Our dining range has a table and chairs but nothing to store tableware in.
We need a curved sideboard: a cabinet on legs with rounded ends, closed by doors, for dishes and glasses.

1. Volume is 400 a year, in batches. Factory cost is at most 450 euros.
2. It stands against a wall and measures at most 1,800 mm long, 520 mm deep over the handles and 860 mm high. Open doors may use 500 mm of floor beyond each end.
3. A cleaner needs 150 mm of clear height underneath.
4. The middle takes serving dishes of 700 x 300 mm lying flat, and glasses 170 mm tall, on two levels. The rounded ends are for storage too.
5. The top carries 40 kg, each level in the middle 25 kg, and a raised level in each end 8 kg. No level sags more than 5 mm.
6. Hot serving dishes are put straight on the top.
7. Two people carry it upstairs, with no load above 60 kg, and finish it with hand tools. Later they will shift it by lifting the ends of the top.
8. Doors open at least 90 degrees with at most 30 N at the handle. An open door takes 200 N downward on its handle.
9. Gaps between shut doors are at most 4 mm.
10. Rooms range from 40 to 60% humidity over the year. Nothing may jam or crack.
11. A 30 kg child hanging from an open door's handle must not bring the cabinet down.
12. A foot that snags while the cabinet is pushed takes 250 N sideways.
13. Colours match the range: dark brown, white and brass.

We are a mid-sized furniture factory with wood machining, veneering, upholstery, spray rooms and a general metal shop. Regional suppliers cover castings, glass, plastics, stone, plating and fittings.

---

## What the loads ask for

Three cases decide most of the structure:

- **Child on a door.** 30 kg is 294 N, about half a metre in front of the feet.
- **Lifting by the top.** I estimate 86 kg complete, so each end takes 86 x 9.81 / 2 = 422 N.
- **Snagged foot.** 250 N bends a leg about 200 mm below the case.

Humidity from 40 to 60% moves wood by 3 to 4 points of moisture. I use 4.

## Three bays, with the legs under the partitions

A 700 mm dish needs a middle without a divider. Two partitions stand 958 mm apart, with a curved bay outside each. The stone measures 1,600 x 457 mm and lies 775 mm above the floor.

| Choice | Option | Result |
|---|---|---|
| Legs | near the ends, 1,400 mm apart | the partitions bring about 500 N each to the bottom board, which alone would sag 13 mm |
| | **under the partitions, 976 mm apart** | weight goes straight down; the ends overhang |
| End doors | hinged on the partitions | the flat doors' hinges are there too: two 14.5 mm screw holes don't fit back to back in 18 mm |
| | **hinged at the back** | they swing out sideways and need 432 mm of floor |
| Curved door | sawn from solid | a quarter turn needs a blank 102 mm thick |
| | bent laminate | needs a large press form, and flutes cut through the face ply |
| | **glued staves** | one moulder profile repeats; cheapest tooling for 800 doors a year |
| Top | lacquered board | hot dishes mark it |
| | **18 mm white marble** | takes heat; its weight steadies the case |

The overhang is safe: 40 kg on the stone's end gives 392 N x 0.31 m = 122 Nm, against 86 x 9.81 x 0.488 = 412 Nm.

## Lifting by a brittle top

Holes in marble cost money and start cracks. The slab therefore comes plain from a stone yard and is bonded to 12 mm plywood with four tee nuts. The plywood drops between the rails, and M6 bolts reach it from inside the end bays. Top and case travel separately.

The bolts sit 627 and 717 mm from the middle, near the lifting hands. At the inner ones the stone sees 422 N x 173 mm = 73 Nm, or 3.2 MPa over 429 x 18 mm. If the case gave its middle no support, that would see 422 x 0.8 - 235 x 0.627 - 186 x 0.4 = 116 Nm, or 4.7 MPa. Marble takes about 7 MPa. Bolts 400 mm from the middle would bring it to about 6.8 MPa.

At 4.7 MPa the margin is only 1.5, too thin for brittle stone over people's feet. The backing is therefore birch plywood, which holds the lift if the stone cracks: 116 Nm over 361 x 12 mm is 13 MPa of about 40.

## A child on an open door

With all doors open, I estimate the centre of mass at 154 mm behind the front feet. That resists 86 x 9.81 x 0.154 = 130 Nm. The child applies 294 N x 0.5 m = 147 Nm, so the free cabinet tips.

Feet 15 mm further forward would only just balance this, and their plates would stick out 8 mm past the bottom. I tie both back posts to the wall instead. The missing 17 Nm over 390 mm is about 44 N, shared by two nylon ties of 540 N each.

## Doors that swell

The flat doors have level boards, so they swell in height, where their edges are free; the hinges, 336 mm apart, must give by about 3 mm. The plates drawn have round holes and can't, so the lower one of each pair must become one that slides in height. They meet with a 3 mm gap. Battens across the grain keep them flat, with their screws in slots.

A curved door swells along its arc. Quarter-sawn staves grow about 455 mm x 4 x 0.13% = 2.4 mm towards the flat door, which leaves 1.6 mm of the 4 mm gap. A heel rounded to 6 mm would swing out 2.0 mm and jam. The heel's front is therefore rounded to 9 mm: with the pivot 10 mm from the edge and 10.5 mm behind the face, it swings out √(1² + 1.5²) + 9 - 10 = 0.8 mm.

The hinges stop at 95 degrees, where the flat doors' faces lean over to 0.6 mm from the swollen curved doors; at 100 they would all but touch. The gap is 4 mm at 40% humidity, so a shop at 50% sets it to 2.8 mm.

All doors use the same 35 mm concealed hinge with 14 mm overlay. At the ends there is no cabinet side to carry the plate, so an 18 mm block on the back post makes one: 14 mm overlay plus the 4 mm gap. Two 1 kg magnets hold each door. The flat doors also land on a wooden stop, which covers the notch between their rounded top corners from behind.

## Shelf and bottom

Both are 18 mm boards. The centre shelf is 372 mm deep, which clears the door battens by 4 mm. Under 250 N it sags 5 x 250 x 958³ / (384 x 10,000 x 181,000) = 1.6 mm. With its own 45 N or so, and doubled by creep, that becomes 3.7 mm of the 5 allowed. The bottom gives the same.

## Slim legs

A 19 x 2 mm steel tube sees 250 N x 199 mm = 50 Nm at its plate, or 121 MPa; S235 yields at 235. Solid brass would cost more, so the steel is brass plated. A cross rail joins each front leg to the one behind.

## Materials and processes

| Pieces | Material | Process | What it asks of the shape |
|---|---|---|---|
| Bottom, shelves, partitions, flat doors | acacia | glue up, sand, rout, bore | one thickness per board |
| Rails, posts, muntins, blocks, straight battens | acacia | plane, saw, rout, bore | rebate corners at the cutter's radius |
| Curved rails and battens | acacia | laminate over a form, trim, bore | constant thickness |
| Staves, hinge stiles | acacia | moulder, then glue on a form | one bevel; tongues keep faces flush |
| Back panel, backing | plywood, birch for the backing | rout from sheet | rounded corners |
| Legs, cross rails | S235 | saw, weld, plate | open ends that drain |
| Leg plates | S235 | laser cut, tumble, weld, plate | holes wider than the sheet is thick |
| Feet | S235 | turn, tap, weld, plate | open thread that drains |
| Pulls, inlays | brass | turn; saw and polish | inlays follow the grain |

The wood is stained walnut brown and lacquered. Marble, hinges, catches, glides, ties, inserts, dowels and screws are bought.

## Order of assembly

1. Dowel shelves and top rails to the partitions, and this core to the bottom.
2. Add the back frame with its hinge blocks. Lacquer the open case, then screw in the back panel.
3. Fit catches, leg frames and glides.
4. Hang the finished doors.
5. Lay on the stone with its backing, bolt it from inside and tie the case to the wall.

## Check against the brief

| Need | Verdict |
|---|---|
| 1 Cost | not costed, which must be done against the 450 euros before release; plain stone, stave doors, plated steel and one hinge type serve it |
| 2 Size | met: 1,600 x 470 over the pulls x 775 mm; end doors reach out 432 mm |
| 3 Clear height | met: 185 mm under the cross rails |
| 4 Contents | met: 958 x 372 mm shelf; 194 mm under the door stop, the lowest point; each rounded end has a shelf above the bottom |
| 5 Loads, sag | middle met by calculation, with 3.7 mm after creep; top and end shelves to be tested |
| 6 Hot dishes | marble takes them; the bond beneath is to be tested |
| 7 Carrying, lifting | about 48 kg case and 38 kg top, to be weighed; a 4 mm hex key and a screwdriver finish it, besides the wall's plugs; stone at 4.7 MPa at most, lift to be tested |
| 8 Doors | 95 degrees, met; 21 to 24 N estimated, to be tested; 200 N pulls a hinge with up to 290 N, to be tested |
| 9 Gaps | **missed** at the flat doors' rounded top corners, whose notch widens to 73 mm: they must be squared, or the buyer asked whether a notch closed from behind may stay; 3 mm below it; the 4 mm beside the curved doors leaves nothing for setting, so a smaller gap must be worked out with the swelling |
| 10 Humidity | **missed** until the flat doors' lower hinge plates slide in height; 0.6 mm left at the tightest door gap; to be tested over a season |
| 11 Child | **missed** until the case is tied to the wall: it tips at 260 N, and the child weighs 294 N; then the ties hold by calculation; hinges and wall fixings to be tested |
| 12 Snagged foot | 121 MPa in the leg and 131 in its plate with upright legs; leaning legs to be worked out, insert pull-out to be tested |
| 13 Colours | met: walnut-brown wood, white marble, brass pulls, inlays and legs |

The worst weak spot must go first. Until it is tied to the wall, the empty cabinet tips at about 260 N on an open flat door's handle. The front legs must lean to set their feet 45 mm further forward: 86 x 9.81 x 0.199 = 168 Nm then beats 294 x 0.455 = 134 Nm. The ties stay. The leaning legs' strength has to be worked out, down to their plates and inserts, and so do feet that stand level and cross rails that meet the slant.

The model below still has upright legs, hinge plates that can't slide and the notch between the flat doors. These, the gap beside the curved doors and the missing costing hold up its release.

design.py (build123d, millimetres) builds the pieces and their assembly, and ends with product, the parts list, where each made piece names the folder of its shop programs. Its other words: bodies: what moves as one, the first standing still; joins: how the copies of a body hold; joints: a tree, each at 0 in the pose drawn; flexible: thin and springy; stops: copies that meet at the end of a range; order: each copy with the way it comes from, and how far; show: about six seconds of the product at work; in_place: wound, tied or threaded where it sits; carries: the load of its use; yearly: how many are made in a year; spec: the ratings, loads, sizes and flows of such a product. Part 1 of 2:

FILE: design.py
"""Sideboard with curved ends, four doors and a marble top. The back frame's inner face lies on y = 0."""
from math import radians

from build123d import *


WOOD = "acacia"
RIGHT, LEFT = 1, -1
SIDES = (RIGHT, LEFT)
UP, DOWN = (Align.CENTER, Align.CENTER, Align.MIN), (Align.CENTER, Align.CENTER, Align.MAX)

# Stone and case
WIDTH, DEPTH, HEIGHT = 1600, 457, 775
STONE_T, STONE_R, STONE_EDGE, STONE_BACK = 18, 300, 6, 30
BOARD, FRAME, EASE = 18, 22, 2  # thickness of panels and of rails; radius of eased edges
FLOOR, CASE_TOP = 210, HEIGHT - STONE_T  # underside and top of the case
RAIL_H = 55
OPENING = CASE_TOP - RAIL_H - FLOOR - BOARD
MID = FLOOR + BOARD + OPENING / 2  # height of shelves and pulls
BAY = 479  # half the centre opening
PART_X, PART_H = BAY + BOARD / 2, OPENING + RAIL_H
END_X, END_Y = BAY + BOARD, -118  # centre of the curved end
DOOR_R, DOOR_T, DOOR_H = 300, 20, 510
GAP, HINGE_GAP, CLEAR = 3, 4, 2.5  # between the shut flat doors, beside each door's hinge edge, and behind it
INNER_R = DOOR_R - DOOR_T
CASE_R = INNER_R - CLEAR
FRONT, CASE_X = END_Y - CASE_R, END_X + CASE_R
RAIL_Y, TOP_RAIL_Z, BOTTOM_Z = FRONT + FRAME / 2, CASE_TOP - RAIL_H / 2, FLOOR + BOARD / 2
SHELF_D, END_SHELF_R = 372, CASE_R - 5
STOP_W, STOP_H, STOP_T, STOP_R = 96, 34, FRAME + 2 * CLEAR, 30
BLOCK = 80  # hinge blocks, square

# The stone is bonded to a plywood board that drops between the rails, and is bolted down near its ends, where it is lifted
BACKING_T, BACKING_PLAY, RAIL_R = 12, 6, CASE_R - FRAME
FIX_L, FIX_W, FIX_A, FIX_Z = 100, 50, (15, 55), CASE_TOP - BACKING_T - BOARD / 2
TOP_BOLT_IN, TOP_BOLT_HOLE = 28, 9  # wide holes let the case swell
NUT_H, NUT_FLANGE, NUT_T, NUT_BARREL, NUT_HOLE, NUT_SEAT = 9, 19, 1.3, 7.7, 8, (20, 2)  # tee nut M6 x 9

# Back frame
POST_X, POST_W, BACK_RAIL_H, MUNTIN_W = 720, 77, 65, 90
BACK_H, BACK_Z = CASE_TOP - FLOOR, (CASE_TOP + FLOOR) / 2
MUNTIN_H = BACK_H - 2 * BACK_RAIL_H
PANEL_T, REBATE, REBATE_R, PANEL_PLAY = 4, 22, 6, 0.5
PANEL_X, PANEL_Z = (-640, -320, 0, 320, 640), (-100, 100)  # its screws
LIP, NOTCH_R = FRAME - PANEL_T - 1, 5  # the shelves reach through the frame to the panel

# Anti-tip kit behind each post: a ratchet tie is drawn tight between a bracket on the post and a lower one on the wall
BRACKET_L, BRACKET_W, BRACKET_T, BRACKET_X = 46, 20, 1.5, (-16, 16)
BRIDGE_L, BRIDGE_W, BRIDGE_Z = 12, 10, (STONE_BACK - FRAME) / 2
STRAP_W, STRAP_T, STRAP_HEAD, STRAP_DROP = 7.6, 1.6, 12, 70

# Dowelled joints
DOWEL, DOWEL_L, LONG_DOWEL_L, IN_FACE, IN_EDGE = 8, 30, 50, 12, 20
PART_Y, SHELF_Y = (-50, -200, -345), (-40, -185, -330)
RAIL_Z, BACK_RAIL_Z, MUNTIN_Z = (-13, 13), (15, 47), (-130, 130)
PAIR, STOP_X, BOTTOM_X, END_SHELF_X, RAIL_X = (-25, 25), (-18, 18), 400, 750, CASE_X - FRAME / 2

# Doors
OVERLAY, HEEL_R, FACE_R = BOARD - HINGE_GAP, 6, 9  # the hinge edge is rounded to clear the case and, more in front, the swollen door beside it
FLAT_W, CORNER_R = BAY + OVERLAY - GAP / 2, 35
SEAM_Z, SEAM_D = (-DOOR_H / 4, 0, DOOR_H / 4), 1
INLAY_L, INLAY_W, INLAY_T, INLAY_Z = 470, 6, 2, [k * DOOR_H / 8 for k in (-3, -1, 1, 3)]
BOND = 0.2  # room for glue round an inlay and beside a tongue
STILE_W, STAVE_A = -END_Y - HINGE_GAP, 6  # a quarter turn of quarter-sawn staves; the lock stave is twice as wide
STAVES, MIDDLE = 90 // STAVE_A - 2, 6
TONGUE_L, TONGUE_T, GROOVE_D = 5, 6, 5.5  # each stave's tongue keeps it flush with the one before
FLUTE_R, FLUTE_D = 10, 3
FLUTE_X = [STILE_W - (k + 0.5) * DOOR_R * radians(STAVE_A) for k in range(3)]
BATTEN_W, BATTEN_T, BEVEL_L, BEVEL_D = 25, 22, 21, 16
DOOR_BATTEN_L, DOOR_BATTEN_X, DOOR_BATTEN_Z = 435, (62, FLAT_W - 72), (-175, 0, 175)
BOW_Z, BOW_START, BOW_A, BEVEL_A, BOW_SCREW_X = (-188, 188), 48, 87, 4.5, 82  # curved battens
SHELF_BATTEN_L, SHELF_BATTEN_X, SHELF_BATTEN_Y = 340, (-159, 159), (-130, 0, 130)
SLOT_W, SLOT_PLAY, HEAD_BORE, HEAD_SINK, SLOT_WASHER_T = 5, 5, 10, 4, 0.8  # slots and washers let the boards move under the battens
PULL_D, PULL_L, PULL_IN, PULL_TIP = 10, 22, 26, 1.5
PULL_THREAD, PULL_TAP, PULL_CORE, PULL_DRILL, PULL_HOLE = 4, 14, 3.3, 17, 4.5  # M4
PULL_A, CATCH_A = 90 - STAVE_A, 90 - 1.5 * STAVE_A
FLAT_OPEN, CURVED_OPEN, SWING = 92, 87, 95

# Concealed hinge: 35 mm cup 5 from the edge, screws at 48/6, plate screws 32 apart, 27 and 37 behind the case's edge
HINGE_Z = (-168, 168)
CUP, CUP_DEPTH, CUP_BORE, CUP_X, PLATE_T = 35, 12, 12.5, 22.5, 2
CUP_SCREWS = [(CUP_X + 6, z) for z in (-24, 24)]
PLATE_ROWS = (27, 37)
PLATE_SCREWS = [(-CLEAR - u, z) for u in PLATE_ROWS for z in (-16, 16)]
PIVOT = Vector(10, 9.5, 0)

# Magnetic catches: slots 35 apart let each slide up to its disc
CATCH_W, CATCH_D, CATCH_H, EAR_T, EAR_X, STRIKE_D = 24, 20, 15, 1.5, 17.5, 14
CATCH_Z, TOP_CATCH_X, LOW_CATCH_X = (OPENING - CATCH_H) / 2, 80, 43

# Holes for wood screws: diameter and depth
PILOT, BLOCK_PILOT, BATTEN_PILOT, SMALL_PILOT = (2.5, 14.5), (2.5, 15.5), (2.5, 14), (2, 12.5)
SCREW_HOLE, SINK = 4, 7

# Legs
LEG_D, LEG_IN = 19, 32
LEG_Y = (FRONT + LEG_IN, -LEG_IN)
FOOT_D, FOOT_BASE, FOOT_H, FOOT_RIM, GLIDE_D, GLIDE_H = 35, 28, 11, (4, 6), 26, 6
LEG_WALL, SPIGOT_D, SPIGOT_L, STUD, STUD_L = 2, 14.7, 10, 8, 20
LEG_PLATE_L, LEG_PLATE_W, LEG_PLATE_T, LEG_PLATE_R, LEG_BOLT_X, LEG_SLOT = 90, 50, 5, 6, (-30, 30), (12, 7)
VENT = 8  # the plating bath drains through the leg
LEG_TOP = FLOOR - LEG_PLATE_T
LEG_L = LEG_TOP - GLIDE_H - FOOT_H
LEG_RAIL_T, LEG_RAIL_H, LEG_RAIL_L = 4, 20, LEG_Y[1] - LEG_Y[0] - LEG_D
BOLT, INSERT_D, INSERT_L, INSERT_SOCKET, INSERT_PILOT, WASHER_T = 6, 12, 12, 4, 9.5, 1.6  # M6 bolts, inserts and washers

# Furniture connector bolt M6 x 30 under the stone
TOP_BOLT_L, TOP_BOLT_THREAD, TOP_BOLT_SHANK, TOP_BOLT_HEAD, TOP_BOLT_HEAD_H, TOP_BOLT_KEY, TOP_BOLT_SOCKET = 30, 28, 5.3, 14.5, 2, 4, 2.6


# A door's frame starts on its back at the hinge edge, half way up: x runs along the door and y outward.
def hand(side):
    return Rot(Y=0 if side == RIGHT else 180)


def flat_shut(side):
    return Pos(0, 0, MID) * hand(side) * Pos(BAY + OVERLAY, FRONT - CLEAR) * Rot(Z=180)


def curved_shut(side):
    return Pos(0, 0, MID) * hand(side) * Pos(END_X + INNER_R, -HINGE_GAP) * Rot(Z=-90)


def swung(angle):
    return Pos(PIVOT) * Rot(Z=angle) * Pos(-PIVOT)


def turned(angle):
    """Along the back of a curved door."""
    return Pos(0, -INNER_R) * Rot(Z=-angle) * Pos(0, INNER_R)


def arc(angle):
    return Pos(STILE_W, 0) * turned(angle)


def flat_strikes(side):
    """Each disc's place on the door; z points away from the wood that carries its catch."""
    return [Pos(BAY + OVERLAY - x, 0, z * CATCH_Z) * hand(-z) for x, z in ((TOP_CATCH_X, side), (LOW_CATCH_X, -side))]


def curved_strikes(side):
    """The flat discs bear on the hollow face by their rims."""
    return [arc(CATCH_A) * Pos(0, -0.1, z * CATCH_Z) * hand(-z) for z in (side, -side)]


def catches(shut, strikes):
    return [shut * at * Pos(0, -CLEAR, -CATCH_H / 2) for at in strikes]


FLAT_CATCHES = {s: catches(flat_shut(s), flat_strikes(s)) for s in SIDES}  # upper, lower
END_CATCHES = {s: catches(curved_shut(s), curved_strikes(s)) for s in SIDES}
CATCHES = [at for pair in (*FLAT_CATCHES.values(), *END_CATCHES.values()) for at in pair]
EARS = [Pos(x, -FRAME / 2) for x in (-EAR_X, EAR_X)]
BOW_SCREWS = [Pos(BOW_SCREW_X, 0), arc((MIDDLE + 0.5) * STAVE_A), arc(CATCH_A)]
FIXINGS = {s: [Pos(s * END_X, END_Y) * Rot(Z=-s * (90 + a)) * Pos(0, RAIL_R) for a in FIX_A] for s in SIDES}  # on the curved rails' hollow faces
BLOCKS = FIXINGS[RIGHT] + FIXINGS[LEFT]
TOP_BOLTS = [at * Pos(0, -TOP_BOLT_IN) for at in BLOCKS]


def holes(places, plane, d, depth=None):
    """Holes square to the plane, at points or in frames."""
    with Locations(*[(p if isinstance(p, Location) else Pos(p)) * plane.location for p in places]):
        Hole(d / 2, depth)


def catch_pilots(places, origin):
    holes([(at * ear).position - origin for at in places for ear in EARS], Plane.XY, *SMALL_PILOT)


def hinge_seats():
    holes([(CUP_X, 0, z) for z in HINGE_Z], Plane.XZ, CUP, CUP_BORE)
    holes([(x, 0, z + dz) for z in HINGE_Z for x, dz in CUP_SCREWS], Plane.XZ, *PILOT)


def front_edges(part):
    """The upper and lower edges of a level board, but for those against the back frame or a partition."""
    rim = part.edges().filter_by(Plane.XY)
    return [e for e in rim if e.center().Y < -1 and abs(abs(e.center().X) - END_X) > 1]


def make_bottom():
    with BuildPart() as bottom:
        with BuildSketch():
            Rectangle(2 * CASE_X, -FRONT, align=(Align.CENTER, Align.MAX))
            fillet(vertices().group_by(Axis.Y)[0], CASE_R)
        extrude(amount=BOARD / 2, both=True)
        fillet(front_edges(bottom), EASE)
        holes([(s * PART_X, y, BOARD / 2) for s in SIDES for y in PART_Y], Plane.XY, DOWEL, IN_FACE)
        holes([(s * BOTTOM_X + x, 0, 0) for s in SIDES for x in PAIR], Plane.XZ, DOWEL, IN_EDGE)
        holes([(s * PART_X + x, y, -BOARD / 2) for s in SIDES for x in LEG_BOLT_X for y in LEG_Y], Plane.XY, INSERT_PILOT, INSERT_L + 2)
        catch_pilots(CATCHES[1::2], (0, 0, BOTTOM_Z))
    return bottom.part


def make_partition(side):
    with BuildPart() as partition:
        Box(BOARD, -FRONT, PART_H, align=(Align.CENTER, Align.MAX, Align.MIN))
        with BuildSketch(Plane.YZ):  # seat for the stone's backing
            with Locations((FRAME, PART_H)):
                RectangleRounded(-2 * FRONT, 2 * BACKING_T, BACKING_PLAY)
        extrude(amount=BOARD, both=True, mode=Mode.SUBTRACT)
        holes([(0, y, OPENING / 2) for y in SHELF_Y] + [(0, RAIL_Y, PART_H - RAIL_H / 2 + z) for z in RAIL_Z], Plane.YZ, DOWEL)
        holes([(0, y, 0) for y in PART_Y], Plane.XY, DOWEL, IN_EDGE)
        holes([(0, 0, BACK_Z + z - FLOOR - BOARD) for z in MUNTIN_Z], Plane.XZ, DOWEL, IN_EDGE)
        holes([(-side * BOARD / 2, FRONT - CLEAR - u, OPENING / 2 + z + dz) for z in HINGE_Z for u, dz in PLATE_SCREWS], Plane.YZ, *PILOT)
    return partition.part


def make_front_rail():
    with BuildPart() as rail:
        Box(2 * BAY, FRAME, RAIL_H)
        holes([(s * BAY, 0, z) for s in SIDES for z in RAIL_Z], Plane.YZ, DOWEL, IN_EDGE)
        holes([(x, 0, -RAIL_H / 2) for x in STOP_X], Plane.XY, DOWEL, IN_FACE)
        catch_pilots([FLAT_CATCHES[s][0] for s in SIDES], (0, RAIL_Y, TOP_RAIL_Z))
    return rail.part


def end_outline(radius, side=RIGHT, mode=Mode.ADD):
    with Locations((side * END_X, END_Y)):
        Circle(radius, mode=mode)
    with Locations((side * END_X, END_Y / 2)):
        Rectangle(2 * radius, -END_Y, mode=mode)


def end_bay(side=RIGHT):
    with Locations((side * (END_X + CASE_R / 2), FRONT / 2)):
        Rectangle(CASE_R, -FRONT, mode=Mode.INTERSECT)


def make_curved_rail(side):
    with BuildPart() as rail:
        with BuildSketch():
            end_outline(CASE_R, side)
            end_outline(RAIL_R, side, Mode.SUBTRACT)
            end_bay(side)
        extrude(amount=RAIL_H / 2, both=True)
        holes([(side * END_X, RAIL_Y, z) for z in RAIL_Z], Plane.YZ, DOWEL, IN_EDGE)
        holes([(side * RAIL_X, 0, z) for z in RAIL_Z], Plane.XZ, DOWEL, IN_EDGE)
        holes([at * Pos(x, 0, FIX_Z - TOP_RAIL_Z) for at in FIXINGS[side] for x in PAIR], Plane.XZ, DOWEL, IN_FACE)
        catch_pilots(END_CATCHES[side][:1], (0, 0, TOP_RAIL_Z))
    return rail.part


def make_door_stop():
    with BuildPart() as stop:
        with BuildSketch(Plane.XZ):
            Rectangle(STOP_W, STOP_H, align=(Align.CENTER, Align.MAX))
            fillet(vertices().group_by(Axis.Y)[0], STOP_R)
        extrude(amount=STOP_T / 2, both=True)
        holes([(x, 0, 0) for x in STOP_X], Plane.XY, DOWEL, IN_EDGE)
    return stop.part


def make_fixing_block():
    with BuildPart() as block:
        with BuildSketch():
            Rectangle(FIX_L, FIX_W, align=(Align.CENTER, Align.MAX))
            with Locations((0, -RAIL_R)):
                Circle(RAIL_R, mode=Mode.INTERSECT)
        extrude(amount=BOARD / 2, both=True)
        holes([(x, 0, 0) for x in PAIR], Plane.XZ, DOWEL, IN_EDGE)
        holes([(0, -TOP_BOLT_IN, 0)], Plane.XY, TOP_BOLT_HOLE)
    return block.part


def make_backing():
    with BuildPart() as board:
        with BuildSketch():
            with Locations((0, -BACKING_PLAY)):
                Rectangle(2 * (END_X + RAIL_R - BACKING_PLAY), RAIL_R - END_Y - 2 * BACKING_PLAY, align=(Align.CENTER, Align.MAX))
            fillet(vertices().group_by(Axis.Y)[0], RAIL_R - BACKING_PLAY)
        extrude(amount=-BACKING_T)
        holes(TOP_BOLTS, Plane.XY, NUT_HOLE)
        holes(TOP_BOLTS, Plane.XY, *NUT_SEAT)
    return board.part


def shelf_lip(left, right):
    """Closes the room behind a shelf, between two uprights of the back frame."""
    with Locations((left + NOTCH_R, 0)):
        Rectangle(right - left - 2 * NOTCH_R, LIP, align=Align.MIN)
    fillet([v for v in vertices() if abs(v.Y) < 1 and left < v.X < right], NOTCH_R)


def make_centre_shelf():
    with BuildPart() as shelf:
        with BuildSketch():
            Rectangle(2 * BAY, SHELF_D, align=(Align.CENTER, Align.MAX))
            shelf_lip(MUNTIN_W / 2 - PART_X, PART_X - MUNTIN_W / 2)
        extrude(amount=BOARD / 2, both=True)
        fillet(edges().group_by(Axis.Y)[0].filter_by(Axis.X), EASE)
        holes([(s * BAY, y, 0) for s in SIDES for y in SHELF_Y], Plane.YZ, DOWEL, IN_EDGE)
        holes([(x, y - SHELF_D / 2, -BOARD / 2) for x in SHELF_BATTEN_X for y in SHELF_BATTEN_Y], Plane.XY, *BATTEN_PILOT)
    return shelf.part


def make_end_shelf():
    with BuildPart() as shelf:
        with BuildSketch():
            end_outline(END_SHELF_R)
            end_bay()
            shelf_lip(PART_X + MUNTIN_W / 2, POST_X)
        extrude(amount=BOARD / 2, both=True)
        fillet(front_edges(shelf), EASE)
        holes([(END_X, y, 0) for y in SHELF_Y], Plane.YZ, DOWEL, IN_EDGE)
        holes([(END_SHELF_X, 0, 0)], Plane.XZ, DOWEL, IN_EDGE)
    return shelf.part


def panel_outline(play):
    RectangleRounded(2 * (POST_X + REBATE - play), MUNTIN_H + 2 * (REBATE - play), REBATE_R)


def make_post(side):
    with BuildPart() as post:
        with Locations((side * POST_W / 2, FRAME / 2)):
            Box(POST_W, FRAME, BACK_H)
        with BuildSketch(Plane.XZ.offset(-FRAME)):
            with Locations((-side * POST_X, 0)):
                panel_outline(0)
        extrude(amount=PANEL_T, mode=Mode.SUBTRACT)
        holes([(0, BOARD / 2, s * (BACK_H / 2 - z)) for s in SIDES for z in BACK_RAIL_Z], Plane.YZ, DOWEL, IN_FACE)
        holes([(side * (RAIL_X - POST_X), 0, TOP_RAIL_Z - BACK_Z + z) for z in RAIL_Z], Plane.XZ, DOWEL, IN_FACE)
        holes([(side * (RAIL_X - POST_X) + x, FRAME, TOP_RAIL_Z - BACK_Z) for x in BRACKET_X], Plane.XZ, *BLOCK_PILOT)
        holes([(side * (END_SHELF_X - POST_X), 0, MID - BACK_Z)], Plane.XZ, DOWEL, IN_FACE)
        holes([(side * (END_X + INNER_R + u - POST_X), 0, MID - BACK_Z + z + dz) for z in HINGE_Z for u, dz in PLATE_SCREWS], Plane.XZ, *BLOCK_PILOT)
        holes([(side * REBATE / 2, FRAME - PANEL_T, z) for z in PANEL_Z], Plane.XZ, *PILOT)
    return post.part


def make_back_rail():
    with BuildPart() as rail:
        Box(2 * POST_X, FRAME, BACK_RAIL_H, align=(Align.CENTER, Align.MIN, Align.MIN))
        with Locations((0, FRAME, BACK_RAIL_H)):
            Box(2 * POST_X, PANEL_T, REBATE, align=(Align.CENTER, Align.MAX, Align.MAX), mode=Mode.SUBTRACT)
        holes([(s * POST_X, BOARD / 2, z) for s in SIDES for z in BACK_RAIL_Z], Plane.YZ, DOWEL, IN_EDGE)
        holes([(s * PART_X + x, BOARD / 2, BACK_RAIL_H) for s in SIDES for x in PAIR], Plane.XY, DOWEL, IN_FACE)
        holes([(s * BOTTOM_X + x, 0, BOARD / 2) for s in SIDES for x in PAIR], Plane.XZ, DOWEL, IN_FACE)  # both rails are bored alike; the lower one takes the bottom
        holes([(x, FRAME - PANEL_T, BACK_RAIL_H - REBATE / 2) for x in PANEL_X], Plane.XZ, *PILOT)
    return rail.part


def make_muntin():
    with BuildPart() as muntin:
        Box(MUNTIN_W, BOARD, MUNTIN_H)
        holes([(x, 0, s * MUNTIN_H / 2) for s in SIDES for x in PAIR], Plane.XY, DOWEL, IN_EDGE)
        holes([(0, -BOARD / 2, z) for z in MUNTIN_Z], Plane.XZ, DOWEL, IN_FACE)
    return muntin.part


PANEL_SCREWS = [(x, s * (MUNTIN_H + REBATE) / 2) for s in SIDES for x in PANEL_X] + [(s * (POST_X + REBATE / 2), z) for s in SIDES for z in PANEL_Z]


def make_back_panel():
    with BuildPart() as panel:
        with BuildSketch():
            panel_outline(PANEL_PLAY)
        extrude(amount=-PANEL_T)
        with Locations(*PANEL_SCREWS):
            CounterSinkHole(SCREW_HOLE / 2, SINK / 2, counter_sink_angle=90)
    return panel.part


def make_hinge_block():
    with BuildPart() as block:
        Box(BLOCK, BOARD, BLOCK, align=(Align.MAX, Align.MAX, Align.CENTER))
        holes([(u + CLEAR, 0, z) for u, z in PLATE_SCREWS], Plane.XZ, SCREW_HOLE)
    return block.part


def batten_slots(places):
    """A slot with a seat for the screw's washer and head, along x of each frame."""
    for width, floor in ((SLOT_W, 1), (HEAD_BORE, HEAD_SINK - BATTEN_T)):
        with BuildSketch(*[Plane(at * Pos(0, floor) * Plane.XZ.location) for at in places], mode=Mode.PRIVATE) as slots:
            SlotCenterToCenter(SLOT_PLAY, width)
        extrude(slots.sketch, amount=BATTEN_T + 2, mode=Mode.SUBTRACT)


def make_door_batten():
    with BuildPart() as batten:
        Box(BATTEN_W, BATTEN_T, DOOR_BATTEN_L, align=(Align.CENTER, Align.MAX, Align.CENTER))
        back = faces().sort_by(Axis.Y)[0]
        chamfer(back.edges().filter_by(Axis.X), BEVEL_L, BEVEL_D, reference=back)
        batten_slots([Location((0, 0, z), (0, 90, 0)) for z in DOOR_BATTEN_Z])
    return batten.part


def make_shelf_batten():
    with BuildPart() as batten:
        Box(BATTEN_W, BATTEN_T, SHELF_BATTEN_L, align=(Align.CENTER, Align.MAX, Align.CENTER))
        batten_slots([Location((0, 0, z), (0, 90, 0)) for z in SHELF_BATTEN_Y])
    return batten.part

def door_section(width):
    Rectangle(width, DOOR_T, align=Align.MIN)
    fillet(vertices().sort_by_distance((0, 0, 0))[0], HEEL_R)
    fillet(vertices().sort_by_distance((0, DOOR_T, 0))[0], FACE_R)

def make_flat_door(side):
    with BuildPart() as door:
        with BuildSketch(Plane.XZ):
            Rectangle(FLAT_W, DOOR_H, align=(Align.MIN, Align.CENTER))
            fillet(vertices().sort_by_distance((FLAT_W, side * DOOR_H / 2, 0))[0], CORNER_R)
        extrude(amount=-DOOR_T)
        fillet([e for e in edges().filter_by(Plane.XZ) if e.center().X > 1], EASE)
        with BuildSketch():
            door_section(FLAT_W + 1)
        extrude(amount=DOOR_H, both=True, mode=Mode.INTERSECT)
        with BuildSketch(Plane.YZ):
            with Locations(*[(0, z) for z in SEAM_Z]):  # V-joints between the four boards
                RegularPolygon(SEAM_D, 4)
        extrude(amount=FLAT_W, mode=Mode.SUBTRACT)
        with BuildSketch(Plane.XZ.offset(-DOOR_T)):  # stopped grooves for the inlays
            with Locations(*[(FLAT_W / 2, z) for z in INLAY_Z]):
                SlotCenterToCenter(INLAY_L - INLAY_W, INLAY_W + 2 * BOND)
        extrude(amount=INLAY_T + BOND, mode=Mode.SUBTRACT)
        hinge_seats()
        holes([(x, 0, z) for x in DOOR_BATTEN_X for z in DOOR_BATTEN_Z], Plane.XZ, *BATTEN_PILOT)
        holes(flat_strikes(side), Plane.XZ, *SMALL_PILOT)
        holes([(FLAT_W - PULL_IN, 0, 0)], Plane.XZ, PULL_HOLE)
    return door.part


def make_inlay():
    with BuildPart() as strip:
        with BuildSketch(Plane.XZ):
            SlotOverall(INLAY_L, INLAY_W)
        extrude(amount=INLAY_T)
    return strip.part


def groove(at):
    with Locations(at * Pos(0, DOOR_T / 2)):
        Rectangle(2 * GROOVE_D, TONGUE_T + BOND, mode=Mode.SUBTRACT)


def make_hinge_stile():
    with BuildPart() as stile:
        with BuildSketch():
            door_section(STILE_W)
            groove(arc(0))
            with Locations(*[(x, DOOR_T + FLUTE_R - FLUTE_D) for x in FLUTE_X]):
                Circle(FLUTE_R, mode=Mode.SUBTRACT)
        extrude(amount=DOOR_H / 2, both=True)
        hinge_seats()
        holes([(BOW_SCREW_X, 0, z) for z in BOW_Z], Plane.XZ, *BATTEN_PILOT)
    return stile.part


def make_stave(last=False):
    flutes = 2 if last else 1
    half = flutes * STAVE_A / 2
    with BuildPart() as stave:
        with BuildSketch():
            with BuildLine():
                inner = CenterArc((0, -INNER_R), INNER_R, 90 - half, 2 * half)
                outer = CenterArc((0, -INNER_R), DOOR_R, 90 - half, 2 * half)
                Line(inner @ 0, outer @ 0)
                Line(inner @ 1, outer @ 1)
            make_face()
            with Locations(*[turned((k + 0.5) * STAVE_A - half) * Pos(0, DOOR_T + FLUTE_R - FLUTE_D) for k in range(flutes)]):
                Circle(FLUTE_R, mode=Mode.SUBTRACT)
            with Locations(turned(-half) * Pos(0, DOOR_T / 2)):
                RectangleRounded(2 * TONGUE_L, TONGUE_T, 1)
            if last:
                fillet(vertices().sort_by(Axis.X)[-1], HEEL_R)
                fillet(vertices().sort_by_distance(turned(half).position)[0], EASE)
            else:
                groove(turned(half))
        extrude(amount=DOOR_H / 2, both=True)
    return stave.part


def make_middle_stave():
    with BuildPart() as stave:
        add(make_stave())
        holes([(0, 0, z) for z in BOW_Z], Plane.XZ, *BATTEN_PILOT)
    return stave.part


def make_lock_stave():
    with BuildPart() as stave:
        add(make_stave(last=True))
        holes([(0, 0, 0)], Plane.XZ, PULL_HOLE)
        holes([turned(CATCH_A - PULL_A) * Pos(0, 0, z) for z in BOW_Z], Plane.XZ, *BATTEN_PILOT)
        holes([turned(CATCH_A - PULL_A) * Pos(0, 0, s * CATCH_Z) for s in SIDES], Plane.XZ, *SMALL_PILOT)
    return stave.part


def bow(angle, depth, x=0):
    return (arc(angle) * Pos(x, -depth)).position


BOW_TIPS = bow(0, BATTEN_T - BEVEL_D, BOW_START - STILE_W), bow(BOW_A, BATTEN_T - BEVEL_D)
BOW_HEELS = bow(0, BATTEN_T, BOW_START + BEVEL_L - STILE_W), bow(BOW_A - BEVEL_A, BATTEN_T)


def make_curved_batten():
    with BuildPart() as batten:
        with BuildSketch():
            with BuildLine():
                Polyline(bow(0, BATTEN_T), BOW_HEELS[0], BOW_TIPS[0], (BOW_START, 0), bow(0, 0))
                RadiusArc(bow(0, 0), bow(BOW_A, 0), INNER_R)
                Polyline(bow(BOW_A, 0), BOW_TIPS[1], BOW_HEELS[1])
                RadiusArc(bow(0, BATTEN_T), BOW_HEELS[1], INNER_R - BATTEN_T)
            make_face()
        extrude(amount=BATTEN_W / 2, both=True)
        batten_slots(BOW_SCREWS)
    return batten.part


def make_pull():
    with BuildPart() as pull:
        Cylinder(PULL_D / 2, PULL_L, align=UP)
        fillet(edges().sort_by(Axis.Z)[-1], PULL_TIP)
        Hole(PULL_THREAD / 2, PULL_TAP)
        Hole(PULL_CORE / 2, PULL_DRILL)
    return pull.part


def make_leg():
    with BuildPart() as leg:
        Cylinder(LEG_D / 2, LEG_L, align=UP)
        Hole(LEG_D / 2 - LEG_WALL)
    return leg.part


FOOT_PROFILE = [(FOOT_BASE / 2, 0), (FOOT_D / 2, FOOT_RIM[0]), (FOOT_D / 2, FOOT_RIM[1]), (LEG_D / 2 + 1, FOOT_H), (SPIGOT_D / 2, FOOT_H), (SPIGOT_D / 2, FOOT_H + SPIGOT_L - 1), (SPIGOT_D / 2 - 1, FOOT_H + SPIGOT_L)]


def make_foot():
    with BuildPart() as foot:
        with BuildSketch(Plane.XZ):
            Polygon((0, 0), *FOOT_PROFILE, (0, FOOT_H + SPIGOT_L), align=None)
        revolve(axis=Axis.Z)
        Hole(STUD / 2)
    return foot.part


def make_leg_plate():
    with BuildPart() as plate:
        with BuildSketch():
            RectangleRounded(LEG_PLATE_L, LEG_PLATE_W, LEG_PLATE_R)
            with Locations(*[(x, 0) for x in LEG_BOLT_X]):
                SlotOverall(*LEG_SLOT, rotation=90, mode=Mode.SUBTRACT)
            Circle(VENT / 2, mode=Mode.SUBTRACT)
        extrude(amount=LEG_PLATE_T)
    return plate.part


def make_leg_rail():
    with BuildPart() as rail:
        Box(LEG_RAIL_T, LEG_RAIL_L, LEG_RAIL_H, align=DOWN)
    return rail.part


# Bought pieces
def make_marble_top():
    with BuildPart() as top:
        with BuildSketch():
            with Locations((0, STONE_BACK - DEPTH / 2)):
                Rectangle(WIDTH, DEPTH)
            fillet(vertices().group_by(Axis.Y)[0], STONE_R)
        extrude(amount=STONE_T)
        fillet([e for e in edges().filter_by(Plane.XY) if e.center().Y < 0], STONE_EDGE)
    return top.part


def make_hinge_cup():
    with BuildPart() as cup:
        with BuildSketch(Plane.XZ):
            with Locations((CUP_X, 0)):
                Circle(CUP / 2)
        extrude(amount=1)
        with BuildSketch(Plane.XZ):
            with Locations((CUP_X + 10, 0)):
                RectangleRounded(20, 62, 4)
        extrude(amount=PLATE_T)
        with Locations(Pos(CUP_X, 0) * Rot(X=-90)):
            Cylinder(CUP / 2 - 0.25, CUP_DEPTH, align=UP)
        with Locations((PIVOT.X - 2, PIVOT.Y + 2)):  # well for the links
            Box(30, 2 * CUP_DEPTH, 10, align=(Align.MIN, Align.MAX, Align.CENTER), mode=Mode.SUBTRACT)
        with Locations((CUP_X + 3, PIVOT.Y + 2)):
            Box(20, 2 * CUP_DEPTH, 18, align=(Align.CENTER, Align.MAX, Align.CENTER), mode=Mode.SUBTRACT)
        with Locations(PIVOT):
            Cylinder(1, 11)
        with Locations(*[Pos(x, -PLATE_T, z) * Rot(X=90) for x, z in CUP_SCREWS]):
            CounterSinkHole(SCREW_HOLE / 2, SINK / 2, counter_sink_angle=90)
    return cup.part


def make_hinge_arm():
    stop = [(swung(SWING) * Pos(PIVOT.X - 2, y)).position for y in (PIVOT.Y - 0.5, -PLATE_T - 1)]  # the open cup lies against this face
    with BuildPart() as arm:
        with BuildSketch(Plane.YZ.offset(OVERLAY)):
            with Locations((-CLEAR - sum(PLATE_ROWS) / 2, 0)):
                RectangleRounded(24, 48, 4)
            with Locations((-45, 0)):
                Rectangle(50, 16)
        extrude(amount=PLATE_T)
        with Locations(*[Pos(OVERLAY + PLATE_T, u, z) * Rot(Y=90) for u, z in PLATE_SCREWS]):
            CounterSinkHole(SCREW_HOLE / 2, SINK / 2, counter_sink_angle=90)
        with BuildSketch():  # arm
            Polygon((OVERLAY + PLATE_T, -71), (27, -71), (30, -20), (30, -3), (24, -3), (OVERLAY + PLATE_T, -18), align=None)
        extrude(amount=7, both=True)
        with BuildSketch(Plane.YZ.offset(26)):  # window in which the depth screw slides
            with Locations((-56, 0)):
                SlotOverall(18, 9)
        extrude(amount=5, mode=Mode.SUBTRACT)
        with Locations(*[Pos(x, y) * Rot(Y=90) for x, y in ((29, -32), (27, -58))]):  # screws for side and depth
            Cylinder(3.2, 4)
            with Locations((0, 0, 2)):
                Box(4.5, 1, 2, mode=Mode.SUBTRACT)
                Box(1, 4.5, 2, mode=Mode.SUBTRACT)
        with Locations((27, -6), (24, -13)):  # rivets of the two links
            Cylinder(1.8, 15.5)
        with BuildSketch():  # links
            Polygon(PIVOT + (0, 1.8), *stop, (24, -4), (29, -4), (28, 7), (24, PIVOT.Y + 1.8), align=None)
            with Locations(PIVOT):
                Circle(1.8)
                Circle(1.03, mode=Mode.SUBTRACT)
        extrude(amount=4.8, both=True)
    return arm.part


def make_catch():
    with BuildPart() as catch:
        with BuildSketch():
            with Locations((0, -FRAME / 2)):
                RectangleRounded(46, 16, 4)
            with Locations(*EARS):
                SlotOverall(6, 3.5, rotation=90, mode=Mode.SUBTRACT)
        extrude(amount=EAR_T)
        Box(CATCH_W, CATCH_D, CATCH_H, align=(Align.CENTER, Align.MAX, Align.MIN))
        fillet(edges().filter_by(Axis.Y).group_by(Axis.Z)[-1], 1.5)
        holes([(0, -CATCH_D / 3, CATCH_H)], Plane.XY, 4, 1)  # hollow rivet through the magnet
    return catch.part


def make_strike():
    with BuildPart() as strike:
        Cylinder(STRIKE_D / 2, CLEAR, align=DOWN)
        CounterSinkHole(1.7, 3, counter_sink_angle=90)
    return strike.part


def make_glide():
    with BuildPart() as glide:
        Cylinder(GLIDE_D / 2, GLIDE_H, align=UP)
        chamfer(edges().sort_by(Axis.Z)[0], 2)
        Cylinder(STUD / 2, GLIDE_H + STUD_L, align=UP)
    return glide.part


def make_strap():
    with BuildPart() as strap:
        with BuildSketch(Plane.YZ):
            RectangleRounded(STRAP_DROP + BRIDGE_W + 2 * STRAP_T, BRACKET_T + 2 * STRAP_T, STRAP_T)
        extrude(amount=STRAP_W / 2, both=True)
        Box(STRAP_HEAD, STRAP_HEAD, STRAP_W)  # ratchet head; the tail is cut off
        Box(STRAP_W + 1, STRAP_DROP + BRIDGE_W, BRACKET_T, mode=Mode.SUBTRACT)
    return strap.part


def make_strap_bracket():
    span = BRIDGE_L + 2 * BRIDGE_Z
    with BuildPart() as bracket:
        with BuildSketch():
            RectangleRounded(BRACKET_L, BRACKET_W, 4)
            Rectangle(span, BRIDGE_W, mode=Mode.SUBTRACT)
        extrude(amount=BRACKET_T)
        with BuildSketch(Plane.XZ):  # the lanced bridge that the tie goes round
            line = [(-span / 2, BRACKET_T / 2), (-BRIDGE_L / 2, BRIDGE_Z), (BRIDGE_L / 2, BRIDGE_Z), (span / 2, BRACKET_T / 2)]
            Polygon(*[(x, z - BRACKET_T / 2) for x, z in line], *[(x, z + BRACKET_T / 2) for x, z in reversed(line)], align=None)
        extrude(amount=BRIDGE_W / 2, both=True)
        holes([(x, 0, 0) for x in BRACKET_X], Plane.XY, SCREW_HOLE)
    return bracket.part


def make_tee_nut():
    with BuildPart() as nut:
        Cylinder(NUT_FLANGE / 2, NUT_T, align=UP)  # without the four prongs that keep it from turning
        Cylinder(NUT_BARREL / 2, NUT_H - NUT_T, align=DOWN)
        Hole(BOLT / 2)
    return nut.part


def make_dowel(length):
    with BuildPart() as dowel:
        Cylinder(DOWEL / 2, length)  # without its glue flutes
        chamfer(edges().filter_by(GeomType.CIRCLE), 1)
    return dowel.part


def make_insert():
    with BuildPart() as insert:
        Cylinder(INSERT_D / 2, INSERT_L, align=DOWN)
        Hole(BOLT / 2)
        with BuildSketch():  # socket for the key; the bolt passes through it
            RegularPolygon(BOLT / 2 + 0.1, 6, major_radius=False)
        extrude(amount=-INSERT_SOCKET, mode=Mode.SUBTRACT)
    return insert.part


def make_washer(bore, outside, thickness):
    with BuildPart() as washer:
        Cylinder(outside / 2, thickness, align=UP)
        Hole(bore / 2)
    return washer.part


def make_wood_screw(d, length):
    with BuildPart() as screw:
        with BuildSketch(Plane.XZ):
            Polygon((0, 0), (0, -length), (0.15, -length), (d / 2, 1.2 * d - length), (d / 2, -d / 2), (d, 0), align=None)
        revolve(axis=Axis.Z)
    return screw.part


def make_headed_screw(d, length, head_d, head_h, point=0):
    with BuildPart() as screw:
        with BuildSketch(Plane.XZ):
            tip = [(0.35, -length), (d / 2, point - length)] if point else [(d / 2, -length)]
            Polygon((0, head_h), (0, -length), *tip, (d / 2, 0), (head_d / 2, 0), (head_d / 2, head_h / 2), (head_d / 3, head_h), align=None)
        revolve(axis=Axis.Z)
    return screw.part


def make_top_bolt():
    with BuildPart() as bolt:
        Cylinder(TOP_BOLT_HEAD / 2, TOP_BOLT_HEAD_H, align=UP)
        chamfer(edges().sort_by(Axis.Z)[-1], TOP_BOLT_HEAD_H * 0.45, TOP_BOLT_HEAD_H * 0.8)
        Cylinder(TOP_BOLT_SHANK / 2, TOP_BOLT_L - 1, align=DOWN)
        with Locations((0, 0, -TOP_BOLT_L)):
            Cylinder(BOLT / 2, TOP_BOLT_THREAD, align=UP)
        chamfer(edges().sort_by(Axis.Z)[0], 0.6)
        with BuildSketch(Plane.XY.offset(TOP_BOLT_HEAD_H)):
            RegularPolygon(TOP_BOLT_KEY / 2, 6, major_radius=False)
        extrude(amount=-TOP_BOLT_SOCKET, mode=Mode.SUBTRACT)
    return bolt.part


# Places. These turn a piece's +z to point another way.
TO_X, TO_BACK, TO_FRONT, FLIP = Rot(Y=90), Rot(X=-90), Rot(X=90), Rot(X=180)
SHUT = [shut(s) for shut in (flat_shut, curved_shut) for s in SIDES]
ANGLES = [FLAT_OPEN, FLAT_OPEN, CURVED_OPEN, CURVED_OPEN]
DOORS = [at * swung(angle) for at, angle in zip(SHUT, ANGLES)]
FLAT, CURVED = DOORS[:2], DOORS[2:]
STRIKES = [door * at * Pos(0, -CLEAR) * TO_FRONT for door, ats in zip(DOORS, [f(s) for f in (flat_strikes, curved_strikes) for s in SIDES]) for at in ats]
PULLS = [door * Pos(FLAT_W - PULL_IN, 0) for door in FLAT] + [door * arc(PULL_A) for door in CURVED]
SHELF_BATTENS = [Pos(x, -SHELF_D / 2, MID - BOARD / 2) * TO_FRONT for x in SHELF_BATTEN_X]
BATTEN_SCREWS = [
    *[door * Pos(x, 0, z) for door in FLAT for x in DOOR_BATTEN_X for z in DOOR_BATTEN_Z],
    *[door * Pos(0, 0, z) * at for door in CURVED for z in BOW_Z for at in BOW_SCREWS],
    *[at * Pos(0, 0, y) for at in SHELF_BATTENS for y in SHELF_BATTEN_Y],
]
PLATES = [Pos(OVERLAY + PLATE_T, u, z + dz) * TO_X for z in HINGE_Z for u, dz in PLATE_SCREWS]
LEGS = [Pos(s * PART_X, y) for s in SIDES for y in LEG_Y]
LEG_BOLTS = [at * Pos(x, 0, LEG_TOP) * FLIP for at in LEGS for x in LEG_BOLT_X]
STONE_BOLTS = [at * Pos(0, 0, FIX_Z - BOARD / 2) * FLIP for at in TOP_BOLTS]
PANEL = Pos(0, FRAME, BACK_Z) * Plane((0, 0, 0), (-1, 0, 0), (0, 1, 0)).location
BRACKETS = [PANEL * Pos(-s * RAIL_X, TOP_RAIL_Z - BACK_Z) for s in SIDES]
WALL_BRACKETS = [at * Pos(0, -STRAP_DROP, 2 * BRIDGE_Z) * FLIP for at in BRACKETS]

# Dowelled joints: the piece with the shallow holes, the piece with the deep ones, the way from the first to the second, and the points.
JOINTS = [("Front rail-1", "Door stop-1", (0, 0, -1), [(x, RAIL_Y, CASE_TOP - RAIL_H) for x in STOP_X])]
for n, s, name in ((1, RIGHT, "Right"), (2, LEFT, "Left")):
    JOINTS += [
        ("Bottom-1", f"{name} partition-1", (0, 0, 1), [(s * PART_X, y, FLOOR + BOARD) for y in PART_Y]),
        *[(f"{name} curved rail-1", f"Fixing block-{k}", -Plane(at).y_dir, [(at * Pos(x, 0, FIX_Z)).position for x in PAIR]) for k, at in enumerate(FIXINGS[s], 2 * n - 1)],
        ("Back rail-1", "Bottom-1", (0, -1, 0), [(s * BOTTOM_X + x, 0, BOTTOM_Z) for x in PAIR]),
        (f"Muntin-{n}", f"{name} partition-1", (0, -1, 0), [(s * PART_X, 0, BACK_Z + z) for z in MUNTIN_Z]),
        (f"{name} post-1", f"{name} curved rail-1", (0, -1, 0), [(s * RAIL_X, 0, TOP_RAIL_Z + z) for z in RAIL_Z]),
        (f"{name} post-1", f"End shelf-{n}", (0, -1, 0), [(s * END_SHELF_X, 0, MID)]),
    ]
    for k, up in ((1, -1), (2, 1)):
        JOINTS += [
            (f"Back rail-{k}", f"Muntin-{n}", (0, 0, -up), [(s * PART_X + x, BOARD / 2, BACK_Z + up * MUNTIN_H / 2) for x in PAIR]),
            (f"{name} post-1", f"Back rail-{k}", (-s, 0, 0), [(s * POST_X, BOARD / 2, BACK_Z + up * (BACK_H / 2 - z)) for z in BACK_RAIL_Z]),
        ]
DOWELS = [(a, b, Plane(p, z_dir=way).location * Pos(0, 0, (IN_EDGE - IN_FACE) / 2)) for a, b, way, points in JOINTS for p in points]
THROUGH = [(y, MID) for y in SHELF_Y] + [(RAIL_Y, TOP_RAIL_Z + z) for z in RAIL_Z]  # long dowels, through each partition

if __name__ == "__main__":
    end_shelf, back_rail, muntin, fixing_block, hinge_block = make_end_shelf(), make_back_rail(), make_muntin(), make_fixing_block(), make_hinge_block()
    shelf_batten, door_batten, curved_batten, inlay, pull = make_shelf_batten(), make_door_batten(), make_curved_batten(), make_inlay(), make_pull()
    stile, stave, middle_stave, lock_stave = make_hinge_stile(), make_stave(), make_middle_stave(), make_lock_stave()
    leg, foot, leg_plate, leg_rail, glide = make_leg(), make_foot(), make_leg_plate(), make_leg_rail(), make_glide()
    cup, arm, catch, strike, insert = make_hinge_cup(), make_hinge_arm(), make_catch(), make_strike(), make_insert()
    tee_nut, strap, bracket, strap_screw = make_tee_nut(), make_strap(), make_strap_bracket(), make_headed_screw(3.5, 16, 6.6, 2.9, 2.8)
    washer, spring_washer, batten_washer = make_washer(6.4, 18, WASHER_T), make_washer(6.1, 11.8, WASHER_T), make_washer(4.3, 9, SLOT_WASHER_T)
    dowel, long_dowel = make_dowel(DOWEL_L), make_dowel(LONG_DOWEL_L)
    screw, long_screw, strike_screw = make_wood_screw(3.5, 16), make_wood_screw(3.5, 35), make_wood_screw(3, 12)
    batten_screw, catch_screw = make_headed_screw(3.5, 32, 6.6, 2.9, 2.8), make_headed_screw(3, 13, 5.5, 2.4, 2.3)
    pull_screw, leg_bolt, top_bolt = make_headed_screw(4, 30, 8, 3.1), make_headed_screw(BOLT, 20, 10.5, 3.3), make_top_bolt()
    assembly = Compound(children=[
        Pos(0, 0, BOTTOM_Z) * make_bottom(),  # Bottom-1
        Pos(0, 0, CASE_TOP) * make_marble_top(),  # Marble top-1
        Pos(0, 0, CASE_TOP) * make_backing(),  # Backing-1
        Pos(PART_X, 0, FLOOR + BOARD) * make_partition(RIGHT),  # Right partition-1

        Pos(-PART_X, 0, FLOOR + BOARD) * make_partition(LEFT),  # Left partition-1
        Pos(0, RAIL_Y, TOP_RAIL_Z) * make_front_rail(),  # Front rail-1
        Pos(0, 0, TOP_RAIL_Z) * make_curved_rail(RIGHT),  # Right curved rail-1
        Pos(0, 0, TOP_RAIL_Z) * make_curved_rail(LEFT),  # Left curved rail-1
        Pos(0, RAIL_Y, CASE_TOP - RAIL_H) * make_door_stop(),  # Door stop-1
        *[at * Pos(0, 0, FIX_Z) * fixing_block for at in BLOCKS],  # Fixing block
        Pos(0, 0, MID) * make_centre_shelf(),  # Centre shelf-1
        *[at * shelf_batten for at in SHELF_BATTENS],  # Shelf batten
        *[Pos(0, 0, MID) * hand(s) * end_shelf for s in SIDES],  # End shelf
        Pos(POST_X, 0, BACK_Z) * make_post(RIGHT),  # Right post-1
        Pos(-POST_X, 0, BACK_Z) * make_post(LEFT),  # Left post-1
        *[Pos(0, 0, BACK_Z) * hand(s) * Pos(0, 0, -BACK_H / 2) * back_rail for s in SIDES],  # Back rail
        *[Pos(s * PART_X, BOARD / 2, BACK_Z) * muntin for s in SIDES],  # Muntin
        PANEL * make_back_panel(),  # Back panel-1
        *[Pos(0, 0, MID) * hand(s) * Pos(CASE_X, 0, z) * hinge_block for s in SIDES for z in HINGE_Z],  # Hinge block
        FLAT[0] * make_flat_door(RIGHT),  # Right door-1
        FLAT[1] * make_flat_door(LEFT),  # Left door-1
        *[door * Pos(x, 0) * door_batten for door in FLAT for x in DOOR_BATTEN_X],  # Door batten
        *[door * Pos(FLAT_W / 2, DOOR_T, z) * inlay for door in FLAT for z in INLAY_Z],  # Inlay
        *[door * stile for door in CURVED],  # Hinge stile
        *[door * arc((k + 0.5) * STAVE_A) * stave for door in CURVED for k in range(STAVES) if k != MIDDLE],  # Stave
        *[door * BOW_SCREWS[1] * middle_stave for door in CURVED],  # Middle stave
        *[door * arc(PULL_A) * lock_stave for door in CURVED],  # Lock stave
        *[door * Pos(0, 0, z) * curved_batten for door in CURVED for z in BOW_Z],  # Curved batten
        *[at * Pos(0, DOOR_T) * TO_BACK * pull for at in PULLS],  # Pull
        *[at * Pos(0, 0, GLIDE_H + FOOT_H) * leg for at in LEGS],  # Leg
        *[at * Pos(0, 0, GLIDE_H) * foot for at in LEGS],  # Foot
        *[at * Pos(0, 0, LEG_TOP) * leg_plate for at in LEGS],  # Leg plate
        *[Pos(s * PART_X, FRONT / 2, LEG_TOP) * leg_rail for s in SIDES],  # Leg rail
        *[at * glide for at in LEGS],  # Glide
        *[door * Pos(0, 0, z) * cup for door in DOORS for z in HINGE_Z],  # Hinge cup
        *[at * Pos(0, 0, z) * arm for at in SHUT for z in HINGE_Z],  # Hinge arm
        *[at * catch for at in CATCHES],  # Catch
        *[at * strike for at in STRIKES],  # Strike
        *[at * Pos(0, -STRAP_DROP / 2, BRIDGE_Z) * strap for at in BRACKETS],  # Anti-tip strap
        *[at * bracket for at in BRACKETS + WALL_BRACKETS],  # Strap bracket
        *[at * dowel for _, _, at in DOWELS],  # Dowel
        *[Pos(s * PART_X, y, z) * TO_X * long_dowel for s in SIDES for y, z in THROUGH],  # Long dowel
        *[door * Pos(x, -PLATE_T, z + dz) * TO_FRONT * screw for door in DOORS for z in HINGE_Z for x, dz in CUP_SCREWS],  # Cup screw
        *[flat_shut(s) * at * screw for s in SIDES for at in PLATES],  # Plate screw
        *[curved_shut(s) * at * long_screw for s in SIDES for at in PLATES],  # Block screw
        *[PANEL * Pos(x, y) * screw for x, y in PANEL_SCREWS],  # Panel screw
        *[at * Pos(x, 0, BRACKET_T) * strap_screw for at in BRACKETS for x in BRACKET_X],  # Strap screw
        *[at * Pos(0, HEAD_SINK - BATTEN_T) * TO_FRONT * batten_washer for at in BATTEN_SCREWS],  # Batten washer
        *[at * Pos(0, HEAD_SINK - BATTEN_T - SLOT_WASHER_T) * TO_FRONT * batten_screw for at in BATTEN_SCREWS],  # Batten screw
        *[at * ear * Pos(0, 0, EAR_T) * catch_screw for at in CATCHES for ear in EARS],  # Catch screw
        *[at * strike_screw for at in STRIKES],  # Strike screw
        *[at * TO_FRONT * pull_screw for at in PULLS],  # Pull screw
        *[at * Pos(0, 0, -LEG_PLATE_T) * insert for at in LEG_BOLTS],  # Insert
        *[at * Pos(0, 0, CASE_TOP - NUT_SEAT[1]) * tee_nut for at in TOP_BOLTS],  # Tee nut
        *[at * washer for at in LEG_BOLTS + STONE_BOLTS],  # Washer
        *[at * Pos(0, 0, WASHER_T) * spring_washer for at in LEG_BOLTS],  # Spring washer
        *[at * Pos(0, 0, 2 * WASHER_T) * leg_bolt for at in LEG_BOLTS],  # Leg bolt
        *[at * Pos(0, 0, WASHER_T) * top_bolt for at in STONE_BOLTS],  # Top bolt
    ])


def share(name, count, i=0):
    """The i-th lot of so many copies."""
    return [f"{name}-{i * count + k + 1}" for k in range(count)]


def put(copies, way=None, travel=60):
    return {"put": copies.split(", ") if isinstance(copies, str) else copies, **({"from": [round(c, 5) for c in way], "travel": travel} if way else {})}


def dowels(one, other):
    """The dowels between copies whose names hold these words."""
    return [f"Dowel-{i + 1}" for i, (a, b, _) in enumerate(DOWELS) if one in a and other in b or one in b and other in a]


def dowel_into(first, second):
    """Dowels go into the one piece, and the other goes on over them."""
    way = next(Vector(w) * (1 if a == first else -1) for a, b, w, _ in JOINTS if {a, b} == {first, second})
    return [put(dowels(first, second), way), put(second, way)]


def outward(at):
    return Plane(at).y_dir


def screw_battens(i, way, first=0, step=1):
    """Washers, then screws, into the i-th pair of battens."""
    return [put(share(name, 6, i)[first::step], way) for name in ("Batten washer", "Batten screw")]


def door_steps(i):
    out, j = outward(DOORS[i]), i % 2
    if i < 2:
        steps = [put(f"{('Right', 'Left')[i]} door-1"), put(share("Inlay", 4, j), out), put(share("Door batten", 2, j), -out), *screw_battens(i, -out)]
    else:
        # Stile and staves are clamped on a form of the door's radius with their ends to a fence; the door is then sanded, its free edge fitted and its arrises broken
        staves = share("Stave", STAVES - 1, j)
        staves = staves[:MIDDLE] + share("Middle stave", 1, j) + staves[MIDDLE:] + share("Lock stave", 1, j)
        steps = [put(share("Hinge stile", 1, j)), *[put(name, Plane(DOORS[i] * arc(k * STAVE_A)).x_dir) for k, name in enumerate(staves)]]
        steps += [put(share("Curved batten", 2, j), -outward(DOORS[i] * BOW_SCREWS[1]), 300), *[step for k, at in enumerate(BOW_SCREWS) for step in screw_battens(i, -outward(DOORS[i] * at), k, 3)]]
    inward = Plane(STRIKES[2 * i]).z_dir
    steps += [put(share("Pull", 1, i), outward(PULLS[i])), put(share("Pull screw", 1, i), -outward(PULLS[i])), put(share("Strike", 2, i), inward), put(share("Strike screw", 2, i), inward)]
    return steps + [put(share("Hinge cup", 1, k) + share("Hinge arm", 1, k), -out) for k in (2 * i, 2 * i + 1)] + [put(share("Cup screw", 4, i), -out)]


def leg_steps(i):
    legs, plates, feet = (share(name, 2, i) for name in ("Leg", "Leg plate", "Foot"))
    return [put(plates[0]), put(legs[0], BELOW), put(share("Leg rail", 1, i), BELOW), put(plates[1], ABOVE), put(legs[1], BELOW), put(feet, BELOW)]


def glued(*chain):
    return [[a, b, "glue"] for a, b in zip(chain, chain[1:])]


def made(name, material=WOOD, finish="walnut", **more):
    return {name: {"folder": name.lower().replace(" ", "_"), "material": material, "finish": finish, **more}}


def thread(d, pitch, start, end, male=False):
    return {"male": male, "d": d, "pitch": pitch, "from": list(start), "to": list(end)}


def pan_screw(d, length, grams, finish="zinc steel"):
    return {"bought": f"pan-head wood screw {d} x {length}", "material": "steel", "finish": finish, "grams": grams, "threads": [thread(d, -0.45 * d, (0, 0, 0), (0, 0, -length), True)]}


ABOVE, BELOW, BEHIND, BEFORE = (0, 0, 1), (0, 0, -1), (0, 1, 0), (0, -1, 0)
NAMES = ["right door", "left door", "right end door", "left end door"]
DOOR_STEPS = [door_steps(i) for i in range(4)]
HINGE = "concealed cup hinge 35 mm, overlay 14, four-hole plate, self-closing, 95 deg"
PLATED = {"material": "mild steel", "finish": "nickel-plated steel"}
TIMBER = [
    "Bottom", "Right partition", "Left partition", "Front rail", "Right curved rail", "Left curved rail", "Door stop", "Fixing block", "Centre shelf", "Shelf batten", "End shelf",
    "Right post", "Left post", "Back rail", "Muntin", "Hinge block", "Right door", "Left door", "Door batten", "Hinge stile", "Stave", "Middle stave", "Lock stave", "Curved batten",
]

joins = [j for i, (a, b, _) in enumerate(DOWELS) for j in glued(a, f"Dowel-{i + 1}", b)] + [[a, b, "glue"] for a, b in dict.fromkeys(j[:2] for j in JOINTS)]
for i, name in enumerate(("Right", "Left")):
    for k, pin in enumerate(share("Long dowel", 5, i)):
        inner, outer = ("Centre shelf-1", f"End shelf-{i + 1}") if k < len(SHELF_Y) else ("Front rail-1", f"{name} curved rail-1")
        joins += [[pin, other, "glue"] for other in (inner, f"{name} partition-1", outer)]
    joins += [[block, f"{name} post-1", "glue"] for block in share("Hinge block", 2, i)]  # pins in two screw holes place each block while the glue sets
    joins += [[f"Anti-tip strap-{i + 1}", f"Strap bracket-{i + k}", "tie"] for k in (1, 3)]
    joins += [[strip, f"{name} door-1", "glue"] for strip in share("Inlay", 4, i)]  # an elastic glue
    joins += glued(*[step["put"][0] for step in DOOR_STEPS[i + 2][:STAVES + 2]])
joins += [["Marble top-1", "Backing-1", "glue"]]  # polyurethane, over the whole face
joins += [[f"Leg-{k + 1}", other, "weld"] for k in range(4) for other in (f"Leg plate-{k + 1}", f"Foot-{k + 1}", f"Leg rail-{k // 2 + 1}")]  # TIG
joins += [[f"Leg plate-{k + 1}", f"Leg rail-{k // 2 + 1}", "weld"] for k in range(4)]  # TIG

# The spring and friction inside both hinges keep an open door where it is left, and two magnets keep it shut; holds_by names one hinge
# The screws that set each hinge by 2 mm, and the glides, which turn out by 12 mm to level the case, are drawn set and have no joints
joints, stops = [], []
for n, name, shut, angle, side in zip(range(1, 8, 2), NAMES, SHUT, ANGLES, SIDES * 2):
    hinge, pivot = [f"Hinge cup-{n}", f"Hinge arm-{n}"], list((shut * Pos(PIVOT)).position)
    joints.append({"name": name, "type": "hinge", "on": "case", "moves": name, "at": pivot, "axis": [0, 0, side], "range": [-angle, SWING - angle], "holds_by": hinge})
    for k in (n, n + 1):
        stops += [{"joint": name, "at": -angle, "between": [f"Strike-{k}", f"Catch-{k}"]}, {"joint": name, "at": SWING - angle, "between": [f"Hinge cup-{k}", f"Hinge arm-{k}"]}]
stops += [{"joint": name, "at": -FLAT_OPEN, "between": [f"{name.capitalize()}-1", "Door stop-1"]} for name in NAMES[:2]]

product = {
    "name": "Curved sideboard with marble top",
    "yearly": 400,
